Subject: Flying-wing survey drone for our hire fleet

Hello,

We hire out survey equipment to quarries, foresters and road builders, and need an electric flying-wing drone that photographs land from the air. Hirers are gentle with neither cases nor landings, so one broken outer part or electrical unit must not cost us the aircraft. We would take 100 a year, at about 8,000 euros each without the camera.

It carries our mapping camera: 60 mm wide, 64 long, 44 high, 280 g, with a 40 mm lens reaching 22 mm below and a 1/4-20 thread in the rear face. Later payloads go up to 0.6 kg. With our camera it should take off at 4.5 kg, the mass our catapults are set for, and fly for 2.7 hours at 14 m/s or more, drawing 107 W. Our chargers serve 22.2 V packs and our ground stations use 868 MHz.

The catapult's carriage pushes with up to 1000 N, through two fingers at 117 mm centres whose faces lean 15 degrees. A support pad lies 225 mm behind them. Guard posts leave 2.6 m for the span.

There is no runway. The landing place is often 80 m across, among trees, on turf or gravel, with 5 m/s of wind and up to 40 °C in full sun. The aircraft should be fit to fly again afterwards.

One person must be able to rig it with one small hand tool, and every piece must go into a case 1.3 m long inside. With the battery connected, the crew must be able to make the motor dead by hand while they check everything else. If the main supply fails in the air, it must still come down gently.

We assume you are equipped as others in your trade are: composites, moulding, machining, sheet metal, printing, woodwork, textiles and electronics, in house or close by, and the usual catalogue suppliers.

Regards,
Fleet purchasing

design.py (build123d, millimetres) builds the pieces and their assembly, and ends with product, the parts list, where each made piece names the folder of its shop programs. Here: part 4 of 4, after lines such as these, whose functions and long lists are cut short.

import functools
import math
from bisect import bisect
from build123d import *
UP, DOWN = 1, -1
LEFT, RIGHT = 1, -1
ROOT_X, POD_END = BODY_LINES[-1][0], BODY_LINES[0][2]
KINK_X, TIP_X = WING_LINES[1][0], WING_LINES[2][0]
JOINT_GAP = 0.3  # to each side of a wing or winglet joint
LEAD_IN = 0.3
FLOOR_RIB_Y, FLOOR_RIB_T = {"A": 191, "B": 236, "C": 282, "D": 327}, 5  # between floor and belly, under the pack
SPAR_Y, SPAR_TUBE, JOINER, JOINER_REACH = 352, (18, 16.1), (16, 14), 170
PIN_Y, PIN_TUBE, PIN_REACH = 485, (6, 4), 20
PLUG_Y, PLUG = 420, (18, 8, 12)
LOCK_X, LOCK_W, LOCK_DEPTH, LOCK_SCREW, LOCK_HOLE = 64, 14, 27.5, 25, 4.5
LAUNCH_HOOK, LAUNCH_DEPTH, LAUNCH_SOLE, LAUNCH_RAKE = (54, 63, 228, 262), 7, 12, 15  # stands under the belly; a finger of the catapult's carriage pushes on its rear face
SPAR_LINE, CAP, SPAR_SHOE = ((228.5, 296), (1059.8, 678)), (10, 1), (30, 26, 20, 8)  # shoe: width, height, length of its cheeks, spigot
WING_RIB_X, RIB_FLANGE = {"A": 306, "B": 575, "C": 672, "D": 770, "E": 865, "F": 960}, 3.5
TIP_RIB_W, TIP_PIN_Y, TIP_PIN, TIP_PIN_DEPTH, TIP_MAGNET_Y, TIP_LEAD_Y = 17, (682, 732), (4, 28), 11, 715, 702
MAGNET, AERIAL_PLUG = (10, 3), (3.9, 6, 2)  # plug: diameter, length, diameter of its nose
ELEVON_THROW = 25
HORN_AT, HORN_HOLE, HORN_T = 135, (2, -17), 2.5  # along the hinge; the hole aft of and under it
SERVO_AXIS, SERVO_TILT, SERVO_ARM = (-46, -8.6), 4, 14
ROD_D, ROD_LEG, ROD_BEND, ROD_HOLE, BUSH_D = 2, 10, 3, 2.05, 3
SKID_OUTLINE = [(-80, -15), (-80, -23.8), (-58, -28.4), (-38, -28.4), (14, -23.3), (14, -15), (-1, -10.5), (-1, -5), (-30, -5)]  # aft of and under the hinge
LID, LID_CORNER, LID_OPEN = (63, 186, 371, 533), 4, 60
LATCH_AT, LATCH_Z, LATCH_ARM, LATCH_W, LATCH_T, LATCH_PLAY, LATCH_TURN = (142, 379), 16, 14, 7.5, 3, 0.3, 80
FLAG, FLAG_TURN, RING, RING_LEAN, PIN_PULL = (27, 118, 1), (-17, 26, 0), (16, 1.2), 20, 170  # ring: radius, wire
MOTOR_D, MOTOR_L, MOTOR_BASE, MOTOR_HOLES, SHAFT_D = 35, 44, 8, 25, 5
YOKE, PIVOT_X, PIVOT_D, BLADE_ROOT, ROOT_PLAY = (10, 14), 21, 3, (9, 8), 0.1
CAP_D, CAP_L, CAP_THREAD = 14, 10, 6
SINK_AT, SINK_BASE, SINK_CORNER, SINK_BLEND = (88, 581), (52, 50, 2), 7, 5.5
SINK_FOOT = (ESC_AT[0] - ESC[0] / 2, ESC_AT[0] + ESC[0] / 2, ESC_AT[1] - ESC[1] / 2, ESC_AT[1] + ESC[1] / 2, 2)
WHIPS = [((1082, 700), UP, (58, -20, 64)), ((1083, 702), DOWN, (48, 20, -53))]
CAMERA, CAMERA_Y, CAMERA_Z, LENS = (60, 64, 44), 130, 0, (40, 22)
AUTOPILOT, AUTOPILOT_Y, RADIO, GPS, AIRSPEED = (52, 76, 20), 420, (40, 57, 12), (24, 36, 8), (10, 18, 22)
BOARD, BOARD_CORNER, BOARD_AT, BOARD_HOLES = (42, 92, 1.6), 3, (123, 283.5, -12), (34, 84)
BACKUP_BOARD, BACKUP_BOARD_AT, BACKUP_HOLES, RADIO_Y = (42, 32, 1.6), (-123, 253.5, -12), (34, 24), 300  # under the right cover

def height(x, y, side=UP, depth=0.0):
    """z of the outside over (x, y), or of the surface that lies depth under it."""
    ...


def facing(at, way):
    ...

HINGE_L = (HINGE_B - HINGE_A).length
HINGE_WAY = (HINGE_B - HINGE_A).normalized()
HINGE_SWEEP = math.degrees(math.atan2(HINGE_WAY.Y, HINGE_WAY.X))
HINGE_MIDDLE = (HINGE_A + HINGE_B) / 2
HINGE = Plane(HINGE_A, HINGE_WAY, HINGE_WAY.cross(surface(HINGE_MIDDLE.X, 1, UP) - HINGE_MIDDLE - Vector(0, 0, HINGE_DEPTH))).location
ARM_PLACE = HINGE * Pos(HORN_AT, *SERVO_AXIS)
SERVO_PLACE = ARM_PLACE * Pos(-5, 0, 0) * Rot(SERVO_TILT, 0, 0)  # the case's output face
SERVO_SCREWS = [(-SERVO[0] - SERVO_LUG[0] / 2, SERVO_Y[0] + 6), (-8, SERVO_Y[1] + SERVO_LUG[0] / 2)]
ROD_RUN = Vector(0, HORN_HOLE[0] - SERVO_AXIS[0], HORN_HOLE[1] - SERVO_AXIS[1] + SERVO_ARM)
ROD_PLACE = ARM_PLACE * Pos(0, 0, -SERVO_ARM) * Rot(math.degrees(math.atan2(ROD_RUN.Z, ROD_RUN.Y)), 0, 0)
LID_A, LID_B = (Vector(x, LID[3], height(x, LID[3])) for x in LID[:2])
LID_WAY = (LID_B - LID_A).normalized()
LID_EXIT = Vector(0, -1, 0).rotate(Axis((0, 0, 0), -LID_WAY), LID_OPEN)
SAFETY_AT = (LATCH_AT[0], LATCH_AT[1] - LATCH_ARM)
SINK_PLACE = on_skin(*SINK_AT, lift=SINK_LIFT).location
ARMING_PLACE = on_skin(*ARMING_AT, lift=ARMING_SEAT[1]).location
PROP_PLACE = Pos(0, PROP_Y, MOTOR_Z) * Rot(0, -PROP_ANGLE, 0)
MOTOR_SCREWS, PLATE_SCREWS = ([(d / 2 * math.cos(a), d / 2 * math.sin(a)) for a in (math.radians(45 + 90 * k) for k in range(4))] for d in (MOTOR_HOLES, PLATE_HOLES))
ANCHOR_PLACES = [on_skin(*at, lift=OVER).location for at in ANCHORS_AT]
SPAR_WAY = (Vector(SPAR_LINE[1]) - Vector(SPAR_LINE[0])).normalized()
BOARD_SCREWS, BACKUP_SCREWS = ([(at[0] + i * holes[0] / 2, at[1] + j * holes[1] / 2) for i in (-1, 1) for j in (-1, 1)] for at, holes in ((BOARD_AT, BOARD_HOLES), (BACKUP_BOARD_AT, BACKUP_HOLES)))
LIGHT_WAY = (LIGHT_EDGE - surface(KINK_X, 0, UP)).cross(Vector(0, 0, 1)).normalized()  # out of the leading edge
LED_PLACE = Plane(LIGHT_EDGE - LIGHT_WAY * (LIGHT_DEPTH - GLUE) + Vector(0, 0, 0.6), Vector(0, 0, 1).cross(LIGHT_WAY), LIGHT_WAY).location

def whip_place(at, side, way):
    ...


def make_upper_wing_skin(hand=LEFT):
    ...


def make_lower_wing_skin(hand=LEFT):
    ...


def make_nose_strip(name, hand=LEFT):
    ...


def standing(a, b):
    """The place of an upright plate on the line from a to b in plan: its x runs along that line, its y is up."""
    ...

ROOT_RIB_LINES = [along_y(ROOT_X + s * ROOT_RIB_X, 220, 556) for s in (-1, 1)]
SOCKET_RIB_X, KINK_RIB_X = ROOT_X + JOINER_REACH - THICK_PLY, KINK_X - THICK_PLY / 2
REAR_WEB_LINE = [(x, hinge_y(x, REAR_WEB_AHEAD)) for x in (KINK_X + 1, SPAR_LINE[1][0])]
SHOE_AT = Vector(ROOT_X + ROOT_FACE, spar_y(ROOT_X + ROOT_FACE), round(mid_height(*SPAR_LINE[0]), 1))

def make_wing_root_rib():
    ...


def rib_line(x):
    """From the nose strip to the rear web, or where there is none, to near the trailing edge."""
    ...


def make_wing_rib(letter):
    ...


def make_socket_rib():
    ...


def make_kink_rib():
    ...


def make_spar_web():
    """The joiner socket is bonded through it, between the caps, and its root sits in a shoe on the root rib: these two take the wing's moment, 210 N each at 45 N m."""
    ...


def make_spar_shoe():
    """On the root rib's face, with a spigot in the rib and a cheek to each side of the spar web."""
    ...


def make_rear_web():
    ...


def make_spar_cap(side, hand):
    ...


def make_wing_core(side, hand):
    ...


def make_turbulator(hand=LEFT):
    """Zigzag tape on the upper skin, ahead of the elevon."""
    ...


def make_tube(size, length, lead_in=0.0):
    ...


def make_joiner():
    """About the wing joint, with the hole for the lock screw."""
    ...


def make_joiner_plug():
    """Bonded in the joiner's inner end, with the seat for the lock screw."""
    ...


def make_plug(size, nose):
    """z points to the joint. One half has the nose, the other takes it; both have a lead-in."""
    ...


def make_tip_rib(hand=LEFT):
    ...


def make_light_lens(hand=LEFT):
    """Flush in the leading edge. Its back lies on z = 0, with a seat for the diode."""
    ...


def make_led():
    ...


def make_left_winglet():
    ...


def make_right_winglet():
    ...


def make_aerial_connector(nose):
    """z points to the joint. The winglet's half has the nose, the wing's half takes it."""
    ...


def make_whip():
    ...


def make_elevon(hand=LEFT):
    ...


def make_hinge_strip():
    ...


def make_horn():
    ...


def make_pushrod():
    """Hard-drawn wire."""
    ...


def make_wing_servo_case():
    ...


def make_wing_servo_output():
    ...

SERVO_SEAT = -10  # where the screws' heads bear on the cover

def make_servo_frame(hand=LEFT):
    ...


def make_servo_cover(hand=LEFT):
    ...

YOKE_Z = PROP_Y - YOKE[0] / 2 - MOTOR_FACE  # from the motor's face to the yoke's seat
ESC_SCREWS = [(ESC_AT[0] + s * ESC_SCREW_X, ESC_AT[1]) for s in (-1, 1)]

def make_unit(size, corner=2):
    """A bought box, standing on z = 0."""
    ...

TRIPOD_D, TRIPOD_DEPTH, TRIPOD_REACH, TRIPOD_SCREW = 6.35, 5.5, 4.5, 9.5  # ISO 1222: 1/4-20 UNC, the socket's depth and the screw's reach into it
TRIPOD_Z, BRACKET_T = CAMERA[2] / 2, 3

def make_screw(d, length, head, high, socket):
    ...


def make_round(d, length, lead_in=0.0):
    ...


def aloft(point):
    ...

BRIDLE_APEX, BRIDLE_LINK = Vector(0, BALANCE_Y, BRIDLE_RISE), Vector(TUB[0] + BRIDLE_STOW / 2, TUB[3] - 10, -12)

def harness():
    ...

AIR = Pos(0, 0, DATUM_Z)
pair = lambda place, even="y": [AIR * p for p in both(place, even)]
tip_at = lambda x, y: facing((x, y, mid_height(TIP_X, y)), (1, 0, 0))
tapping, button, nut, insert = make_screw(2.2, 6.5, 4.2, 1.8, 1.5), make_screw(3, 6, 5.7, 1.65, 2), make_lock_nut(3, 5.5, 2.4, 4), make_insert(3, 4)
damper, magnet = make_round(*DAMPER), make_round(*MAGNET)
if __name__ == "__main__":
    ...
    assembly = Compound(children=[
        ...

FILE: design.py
        *[AIR * Pos(x, y, BOARD_AT[2] + BOARD[2]) * tapping for x, y in BOARD_SCREWS + BACKUP_SCREWS],  # Board screw
        AIR * Pos(BACKUP_BOARD_AT[0], RADIO_Y, BOARD_AT[2]) * make_unit(RADIO, 3),  # Radio-1
        AIR * make_upper_wing_skin(LEFT),  # Left upper skin-1
        AIR * make_lower_wing_skin(LEFT),  # Left lower skin-1
        AIR * make_upper_wing_skin(RIGHT),  # Right upper skin-1
        AIR * make_lower_wing_skin(RIGHT),  # Right lower skin-1
        AIR * make_wing_core(UP, LEFT),  # Left upper core-1
        AIR * make_wing_core(DOWN, LEFT),  # Left lower core-1
        AIR * make_wing_core(UP, RIGHT),  # Right upper core-1
        AIR * make_wing_core(DOWN, RIGHT),  # Right lower core-1
        AIR * make_turbulator(LEFT),  # Left turbulator-1
        AIR * make_turbulator(RIGHT),  # Right turbulator-1
        AIR * LED_PLACE * make_light_lens(LEFT),  # Left lens-1
        pair(LED_PLACE, "x")[1] * make_light_lens(RIGHT),  # Right lens-1
        pair(LED_PLACE)[0] * make_led(),  # Left light-1
        pair(LED_PLACE)[1] * make_led(),  # Right light-1
        *[p * make_wing_root_rib() for p in pair(standing(*ROOT_RIB_LINES[1]), "z")],  # Wing root rib
        *[p * make_socket_rib() for p in pair(standing(*rib_line(SOCKET_RIB_X)), "z")],  # Socket rib
        *[p * make_kink_rib() for p in pair(standing(*rib_line(KINK_RIB_X)), "z")],  # Kink rib
        *[p * make_wing_rib("A") for p in pair(standing(*rib_line(WING_RIB_X["A"])), "z")],  # Wing rib A
        *[p * make_wing_rib("B") for p in pair(standing(*rib_line(WING_RIB_X["B"])), "z")],  # Wing rib B
        *[p * make_wing_rib("C") for p in pair(standing(*rib_line(WING_RIB_X["C"])), "z")],  # Wing rib C
        *[p * make_wing_rib("D") for p in pair(standing(*rib_line(WING_RIB_X["D"])), "z")],  # Wing rib D
        *[p * make_wing_rib("E") for p in pair(standing(*rib_line(WING_RIB_X["E"])), "z")],  # Wing rib E
        *[p * make_wing_rib("F") for p in pair(standing(*rib_line(WING_RIB_X["F"])), "z")],  # Wing rib F
        *[p * make_spar_shoe() for p in pair(Pos(SHOE_AT), "z")],  # Spar shoe
        AIR * make_nose_strip("inner", LEFT),  # Left inner nose strip-1
        AIR * make_nose_strip("middle", LEFT),  # Left middle nose strip-1
        AIR * make_nose_strip("outer", LEFT),  # Left outer nose strip-1
        AIR * make_nose_strip("inner", RIGHT),  # Right inner nose strip-1
        AIR * make_nose_strip("middle", RIGHT),  # Right middle nose strip-1
        AIR * make_nose_strip("outer", RIGHT),  # Right outer nose strip-1
        *[p * make_spar_web() for p in pair(standing(*SPAR_LINE), "z")],  # Spar web
        *[p * make_rear_web() for p in pair(standing(*REAR_WEB_LINE), "z")],  # Rear web
        AIR * make_spar_cap(UP, LEFT),  # Left upper cap-1
        AIR * make_spar_cap(DOWN, LEFT),  # Left lower cap-1
        AIR * make_spar_cap(UP, RIGHT),  # Right upper cap-1
        AIR * make_spar_cap(DOWN, RIGHT),  # Right lower cap-1
        *[p * make_tube(SPAR_TUBE, JOINER_REACH - 0.5) for p in pair(facing((ROOT_X + 0.5, SPAR_Y, 0), (1, 0, 0)))],  # Joiner socket
        *[p * make_joiner() for p in pair(Pos(ROOT_X, SPAR_Y, 0))],  # Joiner
        *[p * make_joiner_plug() for p in pair(Pos(LOCK_X, SPAR_Y, 0), "x")],  # Joiner plug
        *[p * make_tube(PIN_TUBE, KINK_X - ROOT_X + PIN_REACH, 2 * LEAD_IN) for p in pair(facing((ROOT_X - PIN_REACH, PIN_Y, 0), (1, 0, 0)))],  # Incidence pin
        *[p * make_plug(PLUG, True) for p in pair(Plane((ROOT_X + JOINT_GAP, PLUG_Y, 0), (0, 1, 0), (-1, 0, 0)).location)],  # Root plug
        AIR * make_tip_rib(LEFT),  # Left tip rib-1
        AIR * make_tip_rib(RIGHT),  # Right tip rib-1
        AIR * make_left_winglet(),  # Left winglet-1
        AIR * make_right_winglet(),  # Right winglet-1
        *[p * make_round(*TIP_PIN, LEAD_IN) for y in TIP_PIN_Y for p in pair(tip_at(TIP_X + TIP_PIN_DEPTH - TIP_PIN[1], y))],  # Winglet pin
        *[p * magnet for x in (TIP_X - MAGNET[1], TIP_X) for p in pair(tip_at(x, TIP_MAGNET_Y))],  # Winglet magnet
        *[AIR * whip_place(*whip) * make_whip() for whip in WHIPS],  # Aerial whip
        AIR * tip_at(TIP_X - JOINT_GAP, TIP_LEAD_Y) * make_aerial_connector(False),  # Aerial socket-1
        AIR * tip_at(TIP_X + JOINT_GAP, TIP_LEAD_Y) * Rot(180, 0, 0) * make_aerial_connector(True),  # Aerial plug-1
        AIR * HINGE * make_elevon(LEFT),  # Left elevon-1
        pair(HINGE, "x")[1] * make_elevon(RIGHT),  # Right elevon-1
        *[p * make_hinge_strip() for p in pair(HINGE * Pos(HINGE_L / 2, 0, 0))],  # Hinge strip
        *[p * make_horn() for p in pair(HINGE * Pos(HORN_AT, 0, 0), "x")],  # Horn
        *[p * make_tube((BUSH_D, ROD_HOLE), HORN_T) for p in pair(HINGE * facing((HORN_AT - HORN_T / 2, *HORN_HOLE), (1, 0, 0)))],  # Horn bush
        AIR * make_servo_frame(LEFT),  # Left servo frame-1
        AIR * make_servo_frame(RIGHT),  # Right servo frame-1
        AIR * make_servo_cover(LEFT),  # Left servo cover-1
        AIR * make_servo_cover(RIGHT),  # Right servo cover-1
        *[p * make_wing_servo_case() for p in pair(SERVO_PLACE, "z")],  # Elevon servo
        *[p * make_wing_servo_output() for p in pair(ARM_PLACE)],  # Servo arm
        *[p * make_screw(2.2, 16, 4.2, 1.8, 1.5) for x, y in SERVO_SCREWS for p in pair(SERVO_PLACE * Pos(x, y, SERVO_SEAT) * Rot(180, 0, 0))],  # Servo screw
        *[p * make_pushrod() for p in pair(ROD_PLACE, "z")],  # Pushrod
        *[p * make_tube((5, ROD_D - 0.06), 1.5) for y in (0, ROD_RUN.length) for p in pair(ROD_PLACE * facing((-HORN_T / 2 - 0.2, y, 0), (-1, 0, 0)))],  # Rod keeper
    ])

    PAINT, NYLON, BLACK = "#c3ccd3 paint", "white plastic", "black plastic"
    HANDS = [("Left", LEFT, 1), ("Right", RIGHT, 2)]
    made = lambda material, finish, *names: {n: {"folder": n.lower().replace(" ", "_"), "material": material, "finish": finish} for n in names}
    sides = lambda *names: [f"{side} {n}" for n in names for side in ("Left", "Right")]
    bought = lambda name, material, finish, grams, **more: {"bought": name, "material": material, "finish": finish, "grams": grams, **more}
    carbon = lambda name, grams: bought(name, "carbon fibre", "black plastic", grams)
    thread = lambda male, d, pitch, a, b: {"male": male, "d": d, "pitch": pitch, "from": list(a), "to": list(b)}
    MOTOR_NAME = "brushless outrunner motor 35 x 44, 400 KV, 22.2 V, 30 A, 660 W, shaft 5"
    WING_SERVO_NAME = "digital wing servo 30 x 10 x 35, metal gears, 6 V, 0.75 N m, with arm"
    LATCH_SERVO_NAME = "digital micro servo 23 x 12, metal gears, 4.8 to 6 V, 0.3 N m, with double horn"
    ARMING_NAME = "arming plug with two wire loops and panel socket with two screw ears, 60 A"
    WING_RIBS, WING_STRIPS = [f"Wing rib {letter}" for letter in WING_RIB_X], [f"{name} nose strip" for name in ("inner", "middle", "outer")]
    FLOOR_RIBS = [f"Floor rib {letter}" for letter in FLOOR_RIB_Y]

    pieces = {
        **made("PC", PAINT, "Upper shell", "Lower shell", *sides("upper skin", "lower skin", "elevon")),
        **made("plywood", "birch", "Bay wall", "Front bulkhead", "Main bulkhead", "Rear bulkhead", "Anchor beam", "Battery floor", *FLOOR_RIBS, "Battery stop", "Battery gate",
               "Body root rib", "Wing root rib", "Socket rib", "Kink rib", *WING_RIBS, "Spar web", "Rear web"),
        **made("foam", "#3a3d40 rubber", "Battery pad", "Battery mat"),
        **made("PETG", "clear", *sides("lens")),
        **made("PA12", PAINT, "Front hatch", "Parachute lid", "Spine cover", "Pod cowl", "Avionics tray", "Tail hatch", *sides("cover", "winglet", "servo cover")),
        **made("PA12", "#8f9ca6 plastic", "Spine cover frame", "Pod scoop", *sides("cover frame")),
        **made("PA12", NYLON, "Hatch ledge", "Tray ledge", "Tail ledge", "Parachute tub", "Lock block", "Joiner plug", "Spar shoe", "Horn", "Board tray", "Radio tray", "Aft anchor block", "Launch rest",
               "Body nose strip", "Shoulder nose strip", *sides("tip rib", "servo frame", "launch block", "launch hook", "anchor block", *WING_STRIPS)),
        **made("PA12", BLACK, "Window ring", "Camera frame", "Camera bracket", "Pitot socket", "Sink seat", "Arming seat"),
        **made("aluminium 6061-T6", "aluminium", "Motor plate", "Yoke", "Hub cap"),
        **made("aluminium 6061-T6", "black anodised", "Heat sink"),
        **made("stainless steel 304", "stainless steel", "Pushrod", "Lid spring"),
        **made("stainless steel 303", "blackened steel", "Safety pin"),
        **made("fabric", "#3a3d40 fabric", "Flag"),
        **made("FR4", "green", "Power board", "Backup board"),
        "Hinge strip": {**made("fabric", "#c3ccd3 fabric", "Hinge strip")["Hinge strip"], "flexible": True},
        "Spar tube": carbon("telescoping carbon fibre tube 18 x 16.1, 443 long", 36),
        "Joiner socket": carbon("telescoping carbon fibre tube 18 x 16.1, 170 long", 14),
        "Joiner": carbon("telescoping carbon fibre tube 16 x 14, 340 long", 25),
        "Incidence pin": carbon("carbon fibre tube 6 x 4, 290 long", 7),
        **{n: carbon("pultruded carbon fibre strip 10 x 1, 915 long", 14) for n in sides("upper cap", "lower cap")},
        **{n: bought("PMI foam core sheet 2 mm, 32 kg/m3, faced on one side with 49 g/m2 glass laminate", "PMI foam and glass fibre", "white plastic", 18) for n in sides("upper core", "lower core")},
        **{n: bought("self-adhesive zigzag turbulator tape 0.4 thick", "PVC", "#aab4bb plastic", 1) for n in sides("turbulator")},
        **{f"{side} light": bought(f"LED 3 mm {colour}, 6 V 20 mA, with built-in resistor", "epoxy", f"{colour} plastic", 0.2) for side, colour in (("Left", "red"), ("Right", "green"))},
        "Blade": carbon("carbon folding propeller blade 14 x 8, root 8, pivot 3", 10) | {"finish": "#22261e plastic"},
        "Motor stator": bought(MOTOR_NAME, "copper on silicon steel", "black anodised", 92, threads=[thread(False, 3, 0.5, (x, y, 0), (x, y, -6)) for x, y in MOTOR_SCREWS]),
        "Motor rotor": bought(MOTOR_NAME, "aluminium and steel", "grey anodised", 66, threads=[thread(True, SHAFT_D, 0.8, (0, 0, YOKE_Z + YOKE[0] - 1), (0, 0, YOKE_Z + YOKE[0] + CAP_THREAD - 1))]),
        "Motor controller": bought("brushless speed controller 40 A, 22.2 V, with brake and heat plate", "FR4 and aluminium", BLACK, 14),
        **{f"Motor {half}": bought(f"MR30 three-pole connector, 30 A, {half}", "PA6", "yellow plastic", 1.5) for half in ("socket", "plug")},
        "Elevon servo": bought(WING_SERVO_NAME, "aluminium", "black anodised", 26),
        "Servo arm": bought(WING_SERVO_NAME, "aluminium", "black anodised", 2),
        "Latch servo": bought(LATCH_SERVO_NAME, "aluminium", "black anodised", 17),
        "Latch": bought(LATCH_SERVO_NAME, "aluminium", "black anodised", 3),
        "Parachute": bought("packed ripstop parachute 1.6 m with pilot chute, bag and riser", "fabric", "orange fabric", 150),
        "Battery": bought("lithium-ion battery pack 6S3P 21700, 22.2 V 15 Ah, with 40 A fuse, protection board, thermistor, pull loop and XT60 socket", "lithium-ion", "blue plastic", 1350),
        "Battery plug": bought("XT60 plug with side outlet, 60 A", "PA6", "yellow plastic", 5),
        "Backup battery": bought("lithium polymer cell 3.7 V 0.7 Ah, 10 C, with protection board, thermistor and three-pole plug", "lithium polymer", "blue plastic", 18),
        "Battery strap": bought("hook and loop strap 20 x 330", "fabric", "red fabric", 5, flexible=True),
        "Autopilot": bought("autopilot module 4.8 to 6 V 2.5 W, two inertial units, barometer, separately fed servo rail", "aluminium", "dark grey plastic", 55),
        "Satellite receiver": bought("satellite receiver module with compass 5 V 0.3 W", "FR4 and ceramic", BLACK, 14),
        "Radio": bought("radio modem module 868 MHz 5 V 3 W", "aluminium", "aluminium", 40),
        "Airspeed sensor": bought("differential pressure airspeed sensor 5 V", "ABS", BLACK, 5),
        "Pitot tube": bought("pitot-static tube 8 x 76", "aluminium", "#22261e plastic", 8),
        "Aerial whip": bought("quarter-wave whip aerial 868 MHz, of 7 x 7 strand 1 mm in a nylon jacket 1.5 mm", "stainless steel", "#4d5a26 plastic", 2),
        "Camera": bought("mapping camera module 24 MP with 16 mm lens, 5 V 4 W", "aluminium and glass", BLACK, 280, threads=[thread(False, TRIPOD_D, 1.27, (0, CAMERA[1] / 2, TRIPOD_Z), (0, CAMERA[1] / 2 - TRIPOD_DEPTH, TRIPOD_Z))]),
        "Camera screw": bought("button head screw 1/4-20 x 3/8", "stainless steel", "stainless steel", 4, threads=[thread(True, TRIPOD_D, 1.27, (0, 0, 0), (0, 0, -TRIPOD_SCREW))]),
        "Camera window": bought("optical glass window 50 x 2", "glass", "clear", 10),
        "Autopilot damper": bought("self-adhesive silicone damper 10 x 10", "silicone", "blue rubber", 1),
        "Camera damper": bought("silicone gel bush 12 x 4, neck 8, bore 4.5", "silicone", "blue rubber", 0.5),
        "Damper sleeve": bought("aluminium spacer 4.5 x 3.2 x 11", "aluminium", "aluminium", 0.2),
        "Damper washer": bought("large washer 12 x 3.2 x 0.8", "stainless steel", "stainless steel", 0.7),
        "Arming socket": bought(ARMING_NAME, "PA6", BLACK, 8),
        "Arming plug": bought(ARMING_NAME, "PA6", BLACK, 6),
        "Arming loop": bought(ARMING_NAME, "copper wire in silicone", "white plastic", 2),
        **{f"Root {half}": bought(f"wing connector with five contacts and one coaxial contact, {half}", "PA6", "green plastic", 3) for half in ("socket", "plug")},
        "Bridle anchor": bought("flared cord eyelet, bore 3, shank 5 x 10, rim 11, stainless", "stainless steel", "stainless steel", 1.7),
        **{f"Aerial {half}": bought(f"push-on coaxial connector, {half}", "brass", "brass", 0.5) for half in ("socket", "plug")},
        "Horn bush": bought("brass bush 3 x 2.05 x 2.5", "brass", "brass", 0.1),
        "Flag ring": bought("split ring 32 x 1.2, stainless", "stainless steel", "stainless steel", 1),
        "Rod keeper": bought("push-on retainer for 2 mm wire", "stainless spring steel 301", "stainless steel", 0.1),
        # The pivot screws are grade 12.9. Motor, plate, controller and damper screws, set screws and the hub cap are locked with threadlocker or a nylon patch.
        **{n: {"bought": name} for name, names in {
            "ISO7380 M3x6": ["Motor screw", "Tray screw"], "ISO7380 M3x8": ["Bracket screw", "Hook screw"], "ISO7380 M3x16": ["Damper screw"], "ISO7380 M2.5x6": ["Plate screw"], "ISO10642 M3x8": ["Hatch screw"],
            "ISO4762 M2x6": ["Controller screw"], "ISO4762 M3x20": ["Pivot screw"], "ISO10511 M3": ["Pivot nut"],
            "ISO10511 M4": ["Lock nut"], "ISO7089 M3": ["Anchor washer"], "ISO4026 M3x5": ["Yoke set screw"], "ISO4026 M4x25": ["Wing lock screw"],
            "INSERT M3x4": ["Hatch insert", "Frame insert", "Damper insert", "Tray insert", "Hook insert"], "INSERT M2.5x4": ["Plate insert"], "ORING 4x1.5": ["Detent ring"],
            "TAPPING 2.2x6.5": ["Board screw", "Latch servo screw", "Sink screw", "Arming screw"], "TAPPING 2.2x16": ["Servo screw"],
            "MAGNET 10x3": ["Hatch magnet", "Winglet magnet"], "ISO2338 4x28": ["Winglet pin"]}.items() for n in names},
    }
    pieces["Yoke"]["threads"] = [thread(False, 3, 0.5, (0, 0, YOKE[1] / 2), (0, 0, SHAFT_D / 2))]
    pieces["Hub cap"]["threads"] = [thread(False, SHAFT_D, 0.8, (0, 0, 0), (0, 0, CAP_THREAD))]
    pieces["Heat sink"]["threads"] = [thread(False, 2, 0.4, (x, y, -SINK_FOOT[4]), (x, y, SINK_BASE[2])) for x, y in ESC_SCREWS]

    copy = lambda name: name if name[-1].isdigit() else name + "-1"
    copies = lambda name, *numbers: [f"{name}-{k}" for k in numbers]
    join = lambda how, one, *others: [[copy(one), copy(other), how] for other in others]
    glue = functools.partial(join, "glue")
    way = lambda v, hand=LEFT: [round(c, 4) for c in (hand * Vector(v).X, Vector(v).Y, Vector(v).Z)]
    spot = lambda v, hand=LEFT: aloft(way(v, hand))
    put = lambda names, source=(0, 0, 1), travel=120, hand=LEFT: {"put": [n if n[0] == "@" else copy(n) for n in ([names] if isinstance(names, str) else names)], "from": way(source, hand), "travel": travel}
    first = lambda name: {"put": [copy(name)]}
    group = lambda name, *steps_: {"group": name, "steps": list(steps_)}
    X, Y, Z = Vector(1, 0, 0), Vector(0, 1, 0), Vector(0, 0, 1)
    walls, bulkheads, four = copies("Bay wall", 1, 2), ["Front bulkhead", "Main bulkhead", "Rear bulkhead"], lambda name: copies(name, 1, 2, 3, 4)
    four_more = lambda name: copies(name, 5, 6, 7, 8)
    anchor_blocks, body_strips = [*sides("anchor block"), "Aft anchor block"], ["Body nose strip", "Shoulder nose strip"]

    # The flag hangs on its ring by a hole, and has no join of its own
    joins = [
        *glue("Lower shell", "Upper shell", *walls, *bulkheads, *body_strips, "Body root rib-1", "Body root rib-2", "Window ring", "Board tray", "Radio tray", "Parachute tub", "Pod cowl", "Pitot socket", "Tray ledge", "Tail ledge", *FLOOR_RIBS, "Launch rest", *sides("launch block")),
        *glue("Upper shell", *walls, "Rear bulkhead", "Anchor beam", *anchor_blocks, *body_strips, "Body root rib-1", "Body root rib-2", "Hatch ledge", "Parachute tub", "Pod cowl", "Pod scoop", "Sink seat", "Arming seat",
              "Spine cover frame", *sides("cover frame")),
        *[j for wall in walls for j in glue(wall, *bulkheads, "Anchor beam", "Battery floor", "Battery stop", "Window ring", "Spar tube")],
        *glue("Spar tube", "Body root rib-1", "Body root rib-2", "Lock block-1", "Lock block-2"), *glue("Battery stop", "Battery floor", "Battery pad-2"), *glue("Battery gate", "Battery pad-1"),
        *glue("Hatch ledge", "Hatch magnet-1"), *glue("Front hatch", "Hatch magnet-2"), *join("magnet", "Hatch magnet-1", "Hatch magnet-2"), *join("press", "Hatch ledge", "Hatch insert"),
        *join("snap", "Spine cover", "Spine cover frame"), *glue("Spine cover", "Satellite receiver"), *glue("Parachute tub", "Lid spring-1", "Lid spring-2"), *glue("Aft anchor block", "Rear bulkhead", "Anchor beam"),
        *[j for k, name in enumerate(anchor_blocks, 1) for j in glue(name, f"Bridle anchor-{k}", f"Anchor washer-{k}")],
        *glue("Left tip rib", "Aerial socket"), *glue("Left winglet", "Aerial plug"), *join("press", "Pitot socket", "Pitot tube"), *glue("Bay wall-1", "Airspeed sensor"), *join("press", "Battery plug", "Battery"),
        *glue("Window ring", "Camera window"), *join("press", "Window ring", *four("Damper insert")), *join("press", "Camera frame", "Frame insert-1", "Frame insert-2"), *join("press", "Tray ledge", *four("Tray insert")),
        *join("press", "Tail ledge", *four_more("Tray insert")), *join("press", "Pod cowl", *four("Plate insert")), *glue("Tail hatch", "Motor socket", "Motor plug"),
        *glue("Battery floor", "Backup battery", "Battery mat", *FLOOR_RIBS), *glue("Avionics tray", *four("Autopilot damper")), *glue("Autopilot", *four("Autopilot damper")), *glue("Radio tray", "Radio"),
        *[j for strap in copies("Battery strap", 1, 2) for j in join("tie", strap, "Battery") + glue(strap, "Battery floor")], *glue("Left winglet", "Aerial whip-1", "Aerial whip-2"),
        *join("rests", "Parachute", "Parachute tub"), *join("linked", "Flag ring", "Safety pin"), *join("press", "Arming plug", "Arming socket"), *join("crimp", "Arming plug", "Arming loop-1", "Arming loop-2"),
    ]
    bodies = {
        "airframe": ["Lower shell-1"],
        "propeller": ["Motor rotor-1", "Yoke-1", "Yoke set screw-1", "Hub cap-1", *copies("Pivot screw", 1, 2), *copies("Pivot nut", 1, 2)],
        "blade 1": ["Blade-1"], "blade 2": ["Blade-2"], "latch": ["Latch-1"], "parachute lid": ["Parachute lid-1"], "safety pin": ["Safety pin-1", "Flag ring-1", "Flag-1"],
    }
    hinge = lambda name, moves, at, axis, on="airframe", **more: {"name": name, "type": "hinge", "on": on, "moves": moves, "at": at, "axis": axis, **more}
    pivots = [(PROP_PLACE * Rot(0, turn, 0) * Pos(PIVOT_X, 0, 0)) for turn in (0, 180)]
    joints = [
        hinge("propeller", "propeller", spot(PROP_PLACE.position), way(-Y)),  # clockwise from behind
        *[hinge(f"blade {k} fold", f"blade {k}", spot(p.position), way(Plane(p).z_dir), "propeller", range=[0, 90], holds_by="load") for k, p in zip((1, 2), pivots)],
        {"name": "safety pin", "type": "slide", "on": "airframe", "moves": "safety pin", "at": spot((*SAFETY_AT, LATCH_Z)), "axis": way(Z), "range": [0, PIN_PULL], "loose": True},
        hinge("parachute latch", "latch", spot((*LATCH_AT, LATCH_Z)), way(-Z), range=[0, LATCH_TURN], after={"safety pin": PIN_PULL}),
        hinge("parachute lid", "parachute lid", spot(LID_A), way(-LID_WAY), range=[0, LID_OPEN], after={"safety pin": PIN_PULL, "parachute latch": LATCH_TURN}, holds_by=["Latch-1", "Parachute lid-1"], slack=True),
    ]
    # Motor: 30 A at 0.024 N m an ampere. Elevons: the servo's torque through a link of 1.2 to 1.
    drives = [
        {"joint": "propeller", "by": ["Motor stator-1", "Motor rotor-1"], "rated": 0.45, "peak": 0.7, "speed": 46800},
        {"joint": "parachute latch", "by": ["Latch servo-1", "Latch-1"], "rated": 0.1, "peak": 0.3, "speed": 600},
    ]
    loops, wings = [], []
    for side, hand, k in HANDS:
        low = side.lower()
        upper, lower, frame, tip, fin = (f"{side} {n}" for n in ("upper skin", "lower skin", "servo frame", "tip rib", "winglet"))
        root, socket, kink, web, rear, strip = (f"{n}-{k}" for n in ("Wing root rib", "Socket rib", "Kink rib", "Spar web", "Rear web", "Hinge strip"))
        keepers, pins, axis = copies("Rod keeper", k, k + 2), copies("Winglet pin", k, k + 2), way(HINGE_WAY * hand, hand)
        shoe, ribs, noses = f"Spar shoe-{k}", [f"{n}-{k}" for n in WING_RIBS], [f"{side} {n}" for n in WING_STRIPS]
        upper_core, lower_core, lens = (f"{side} {n}" for n in ("upper core", "lower core", "lens"))
        joins += [
            *glue(upper, lower, root, socket, kink, *ribs, *noses, rear, tip, frame, f"{side} upper cap", strip), *glue(lower, root, socket, kink, *ribs, *noses, rear, tip, f"{side} lower cap"),
            *glue(web, f"{side} upper cap", f"{side} lower cap", shoe, socket, kink, *ribs), *glue(shoe, root),
            *glue(upper_core, upper, socket, kink, *ribs), *glue(lower_core, lower, socket, kink, *ribs), *glue(upper, f"{side} turbulator"), *glue(lens, tip, f"{side} light"),
            *glue(f"Joiner socket-{k}", root, ribs[0], web, socket, f"Joiner-{k}"), *glue(f"Incidence pin-{k}", root, ribs[0], socket, kink), *glue(root, f"Root plug-{k}"), *glue(f"Body root rib-{k}", f"Root socket-{k}"),
            *glue(f"Joiner-{k}", f"Joiner plug-{k}"), *glue(f"Lock block-{k}", f"Lock nut-{k}"), *join("snap", f"{side} cover", f"{side} cover frame"), *glue(f"{side} elevon", f"Horn-{k}", strip), *glue(f"Horn-{k}", f"Horn bush-{k}"),
            *glue(f"Bay wall-{k}", f"{side} anchor block", f"{side} launch block"), *join("press", f"{side} launch block", *copies("Hook insert", 2 * k - 1, 2 * k)), *join("press", f"Pushrod-{k}", *keepers),
            *glue(fin, *pins, f"Winglet magnet-{k + 2}"), *glue(tip, f"Winglet magnet-{k}"), *join("magnet", f"Winglet magnet-{k}", f"Winglet magnet-{k + 2}"),
        ]
        bodies |= {f"{low} elevon": [f"{side} elevon-1", f"Horn-{k}", f"Horn bush-{k}"], f"{low} servo arm": [f"Servo arm-{k}"], f"{low} pushrod": [f"Pushrod-{k}", *keepers]}
        joints += [
            hinge(f"{low} elevon", f"{low} elevon", spot(HINGE_MIDDLE, hand), axis, range=[-ELEVON_THROW, ELEVON_THROW], flexes=strip),
            hinge(f"{low} servo", f"{low} servo arm", spot(ARM_PLACE.position, hand), axis, range=[-40, 40]),
            hinge(f"{low} pushrod", f"{low} pushrod", spot(ROD_PLACE.position, hand), axis, f"{low} servo arm", range=[-45, 45]),
        ]
        loops.append({"between": [f"{low} pushrod", f"{low} elevon"], "at": spot((HINGE * Pos(HORN_AT, *HORN_HOLE)).position, hand), "axis": axis})
        drives.append({"joint": f"{low} elevon", "by": [f"Elevon servo-{k}", f"Servo arm-{k}"], "rated": 0.3, "peak": 0.9, "speed": 400})
        below, along = -Plane(SERVO_PLACE).z_dir, Plane(HINGE)
        wings += [
            group(f"{low} spar", first(root), put(shoe, X, 10, hand), put(web, SPAR_WAY, 30, hand)),
            group(f"{low} wing", first(lower), *[put(n, travel=50) for n in (f"{side} lower cap", lower_core, *noses, f"@{low} spar", rear, [socket, kink, *ribs], f"{side} upper cap", tip)],
                  put(f"Joiner socket-{k}", -X, 180, hand), put(f"Incidence pin-{k}", -X, 280, hand), put(f"Joiner-{k}", -X, 180, hand),
                  put(f"Joiner plug-{k}", -X, 30, hand), put(f"Root plug-{k}", -X, 20, hand), put([f"Winglet magnet-{k}", *["Aerial socket"] * (hand == LEFT)], X, 10, hand),
                  group(f"{low} wing top", first(upper), put([upper_core, strip], -Z, 40), put(frame, below, 40, hand)), put(f"@{low} wing top", travel=60), put(f"{side} turbulator", travel=10),
                  group(f"{low} lamp", first(lens), put(f"{side} light", -LIGHT_WAY, 10, hand)), put(f"@{low} lamp", LIGHT_WAY, 15, hand),
                  put(f"{side} elevon", (along.y_dir + along.x_dir * math.tan(math.radians(HINGE_SWEEP))).normalized(), 50, hand), put(f"Horn-{k}", -along.z_dir, 20, hand), put(f"Horn bush-{k}", HINGE_WAY, 6, hand),
                  put([f"Elevon servo-{k}", f"Servo arm-{k}"], below, 30, hand), put(f"Pushrod-{k}", HINGE_WAY, 12, hand), put(keepers, -HINGE_WAY, 8, hand),
                  put(f"{side} servo cover", below, 30, hand), put(copies("Servo screw", k, k + 2), below, 25, hand)),
            put(f"@{low} wing", X, 180, hand), put(f"Wing lock screw-{k}", -Z, 40),
            group(f"{low} winglet", first(fin), put([*pins, f"Winglet magnet-{k + 2}", *["Aerial plug"] * (hand == LEFT)], -X, 30, hand), *[put(f"Aerial whip-{n + 1}", whip[2], 15) for n, whip in enumerate(WHIPS) if hand == LEFT]),
            put(f"@{low} winglet", X, 25, hand),
        ]

    launch = (sum(LAUNCH_HOOK[:2]) / 2, LAUNCH_HOOK[3] + 1, height(LAUNCH_HOOK[0], LAUNCH_HOOK[3], DOWN) - LAUNCH_DEPTH / 2)

    push, sole = (-Y).rotate(Axis.X, LAUNCH_RAKE), (HINGE * Pos(HORN_AT, SERVO_AXIS[0], SKID_OUTLINE[2][1])).position
    eyes = [place.position for place in ANCHOR_PLACES]
    sink_up, arming_up, pivot_up = Plane(SINK_PLACE).z_dir, Plane(ARMING_PLACE).z_dir, Plane(PROP_PLACE).z_dir
    # The cables are laid before the skins are closed; the order has no step for them
    # The frames place each other by their laps and tabs, and the skins lie in cradles while they are bonded. One waxed jig sets the root ribs, tubes and plugs of all bodies and wings, so that any wing fits any body.
    order = [
        group("aft anchor", first("Rear bulkhead"), put("Aft anchor block", -Y, 10), put("Anchor beam", -Y, 10)),
        group("frame", first("Battery floor"), put(FLOOR_RIBS, -Z, 10), put("Battery stop"), *[put(n, X, 20, hand) for side, hand, k in HANDS for n in (f"Bay wall-{k}", [f"{side} anchor block", f"{side} launch block"])],
              put(four("Hook insert"), -Z, 10), put(bulkheads[:2]), put("@aft anchor"), *[put(f"Anchor washer-{k}", -Plane(p).z_dir, 6) for k, p in enumerate(ANCHOR_PLACES, 1)]),
        group("ledge", first("Tray ledge"), put(four("Tray insert"), -Z, 10)), group("tail ledge", first("Tail ledge"), put(four_more("Tray insert"), -Z, 10)),
        first("Lower shell"), put(body_strips), put("@ledge"), put("@tail ledge"), put("@frame"), put(copies("Body root rib", 1, 2)), put("Launch rest", -Z, 10),
        *[s for _, hand, k in HANDS for s in (group(f"lock {k}", first(f"Lock block-{k}"), put(f"Lock nut-{k}", -Y, 12)), put(f"@lock {k}"), put(f"Root socket-{k}", X, 20, hand))],
        put("Spar tube", X, 450), put("Battery mat"), put("Battery pad-2", -Y, 20),
        put(["Window ring", "Board tray", "Radio tray", "Pitot socket", "Airspeed sensor"]), put(["Camera window", *four("Damper insert")]),
        group("camera mount", first("Camera frame"), put(copies("Frame insert", 1, 2)), put(four("Camera damper"), -Z, 10), put(four_more("Camera damper"), Z, 10), put(four("Damper sleeve"), Z, 15)),
        put("@camera mount"), put(four("Damper washer")), put(four("Damper screw")),
        group("parachute bay", first("Parachute tub"), put("Latch servo"), put(copies("Latch servo screw", 1, 2)), put("Latch") | {"turn": {"at": spot((*LATCH_AT, LATCH_Z)), "axis": way(-Z), "angle": 90}},
              put([*copies("Lid spring", 1, 2), "Detent ring"])),
        put("@parachute bay"), put("Pod cowl"),
        group("top", first("Upper shell"), put("Hatch ledge", -Z), put(["Hatch insert", "Hatch magnet-1"]), put(["Spine cover frame", "Pod scoop", *sides("cover frame")]), put("Arming seat", arming_up, 30)),
        put("@top", travel=150), put("Sink seat", sink_up, 20), put(four("Plate insert"), Y, 10),
        *[put(f"Bridle anchor-{k}", Plane(p).z_dir, 15) for k, p in enumerate(ANCHOR_PLACES, 1)],
        group("avionics", first("Avionics tray"), put(four("Autopilot damper")), put("Autopilot")), put("@avionics", -Z, 60), put(four("Tray screw"), -Z, 15),
        group("controller", first("Heat sink"), put("Motor controller", -sink_up, 20), put(copies("Controller screw", 1, 2), -sink_up, 15)),
        put("@controller", sink_up, 30),
        put(copies("Sink screw", 1, 2), sink_up, 15),
        group("motor", {"put": ["Motor stator-1", "Motor rotor-1"]}, put("Motor plate", Y, 40), put(copies("Motor screw", 1, 2, 3, 4), Y, 20)), put("@motor", Y, 60), put(copies("Plate screw", 1, 2, 3, 4), Y, 20),
        # The motor's plug goes ahead of it through the cowl's duct, and meets the controller's socket at the tail hatch
        group("tail", first("Tail hatch"), put("Motor socket", travel=20), put("Motor plug", -X, 8)), put("@tail", -Z, 40), put(four_more("Tray screw"), -Z, 15),
        put(["Power board", "Backup board", "Radio"]), put(four("Board screw") + four_more("Board screw")), put("Arming socket", arming_up, 30), put(copies("Arming screw", 1, 2), arming_up, 15), put(sides("cover")),
        put(sides("launch hook"), -Z, 20), put(four("Hook screw"), -Z, 15),
        group("spine", first("Spine cover"), put("Satellite receiver", -Z, 20)), put("@spine"), put("Pitot tube", -Y, 50),
        group("camera", first("Camera"), put("Camera bracket", Y, 20), put("Camera screw", Y, 20)), {"put": ["@camera"], "path": [[0, 0, 0.5], [0, 115, 0], [0, 0, 120]]}, put(copies("Bracket screw", 1, 2)),
        group("gate", first("Battery gate"), put("Battery pad-1", Y, 10)), {"put": ["@gate"], "path": [[0, 0, 2.5], [0, 36, 0], [0, 0, 120]]},
        {"put": ["Backup battery-1"], "path": [[0, 0, 4], [14, 0, 0], [0, 0, 120]]}, put("Battery"), {"put": copies("Battery strap", 1, 2), "in_place": "tied"}, put("Battery plug", travel=40),
        group("hatch", first("Front hatch"), put("Hatch magnet-2", -Z, 10)), put("@hatch"), put("Hatch screw"),
        # The servo holds the latch open while the lid is hooked in and swung down
        put("Parachute"), put("Parachute lid", LID_EXIT, 30) | {"turn": {"at": spot(LID_A), "axis": way(-LID_WAY), "angle": LID_OPEN}},
        *wings,
        put("Yoke", Y, 30), put("Yoke set screw", pivot_up, 15), put("Hub cap", Y, 20),
        *[s for k, p in zip((1, 2), map(Plane, pivots)) for s in (put(f"Blade-{k}", p.x_dir, 20), put(f"Pivot screw-{k}", p.z_dir, 22), put(f"Pivot nut-{k}", -p.z_dir, 8))],
        put("Safety pin", travel=40), {"put": ["Flag ring-1"], "in_place": "opened"}, {"put": ["Flag-1"], "in_place": "threaded"}, put(["Arming plug", *copies("Arming loop", 1, 2)], arming_up, 20),
    ]

    product = {
        "name": "Bramor blended-wing survey drone",
        "yearly": 100,
        "balances": True,
        "stands": False,  # it has no undercarriage: the catapult or the air carries it
        "pieces": pieces,
        "bodies": bodies,
        "joins": joins,
        "joints": joints,
        "loops": loops,
        "drives": drives,
        "stops": [*[{"joint": f"blade {k} fold", "at": at, "between": [f"Blade-{k}", "Yoke-1"]} for k in (1, 2) for at in (0, 90)],
                  {"joint": "parachute lid", "at": 0, "between": ["Parachute lid-1", "Parachute tub-1"]}],
        "tools": [{"on": "Camera frame-1", "at": spot((0, CAMERA_Y, CAMERA_Z)), "payload_kg": 0.6}],
        # Rails. 22.2 V, 35 A: battery with its 40 A fuse, by its plug under the front hatch and two 4 mm leads to the power board, through the arming plug (the stop: pulled, it cuts the motor), then by two leads to the motor controller,
        #   and by three phase wires, with a plug over the tail hatch, to the motor. The controller brakes the motor electrically; it needs no encoder.
        # 6 V, 5 A: synchronous step-down on the power board, behind a fuse that is fed ahead of the arming plug, so that the latch is worked and the checks are made with the motor dead; the battery plug cuts it.
        #   It runs by the avionics lead to the autopilot's servo rail; from there one lead through each root plug to an elevon servo and a wing-tip light, and one to the backup board.
        # 5 V, 2 A: second step-down, by the same lead with the current and voltage signals; from the autopilot one lead each to satellite receiver, airspeed sensor, radio and camera, and the throttle signal to the motor controller.
        # 5.0 to 5.7 V, 2 A: the safe rail of the backup board feeds the autopilot itself and, by a fuse and a lead of its own, the latch servo. One diode feeds it from the 6 V rail, another from a step-up to 5.4 V on the 3.7 V cell.
        #   The cell so gives nothing until the 6 V rail fails, and then lasts 45 minutes. The autopilot holds the step-up on from launch to landing; the board charges the cell from the 6 V rail, at 0.11 A and by its thermistor.
        # The radio's coaxial lead runs through the left root plug and the aerial plug to the whips; two hoses join the pitot-static tube and the airspeed sensor.
        # Leads end in keyed plugs, and have spare length where a unit is drawn out; the small plugs and that length are not drawn
        "cables": harness(),
        "order": order,
        "show": [
            {"move": {"safety pin": PIN_PULL}, "seconds": 0.6},
            {"move": {"propeller": 720, "left elevon": ELEVON_THROW, "right elevon": ELEVON_THROW}, "seconds": 1, "steady": True},
            {"move": {"propeller": 1440, "left elevon": -ELEVON_THROW, "right elevon": -ELEVON_THROW}, "seconds": 1, "steady": True},
            {"move": {"propeller": 2160, "left elevon": ELEVON_THROW, "right elevon": -ELEVON_THROW}, "seconds": 1, "steady": True},
            {"move": {"propeller": 2520, "left elevon": 0, "right elevon": 0}, "seconds": 0.8},
            {"move": {"blade 1 fold": 90, "blade 2 fold": 90}, "seconds": 0.8},
            {"move": {"parachute latch": LATCH_TURN}, "seconds": 0.5},
            {"move": {"parachute lid": LID_OPEN}, "seconds": 0.9},
        ],
        # Watts and hours are those of the cruise. Loads: the canopy's opening shock of 700 N, which the two front legs take alone while it still trails, and of which the aft leg takes 340 N once it stands overhead;
        #   the catapult's 1000 N on two raked hooks, with its moment on the rest and the pack on its stop; the pack on its gate as the canopy opens;
        #   touchdown at 5 m/s, with the pack on its floor at 122 g, as on firm ground, and a wing on its skid at 41 g.
        "spec": {"grams": 4500, "size": [2300, None, None], "volts": 22.2, "watts": 107, "run_hours": 2.7,
                 "loads": [*({"on": copy(name), "newtons": 350, "way": way((Y + Z).normalized()), "at": spot(eye)} for name, eye in zip(sides("anchor block"), eyes)),
                           {"on": "Aft anchor block-1", "newtons": 340, "way": way((BRIDLE_APEX - eyes[2]).normalized()), "at": spot(eyes[2])},
                           *({"on": copy(name), "newtons": 520, "way": way(push), "at": spot(launch, hand)} for name, hand in zip(sides("launch hook"), (LEFT, RIGHT))),
                           {"on": "Battery-1", "newtons": 1620, "way": way(-Z)},
                           *({"on": copy(name), "newtons": 310, "way": way(Z), "at": spot(sole, hand)} for name, hand in zip(sides("servo cover"), (LEFT, RIGHT))),
                           {"on": "Launch rest-1", "newtons": 235, "way": way(Z)}, {"on": "Battery stop-1", "newtons": 300, "way": way(Y)}, {"on": "Battery gate-1", "newtons": 215, "way": way(-Y)}]},
    }
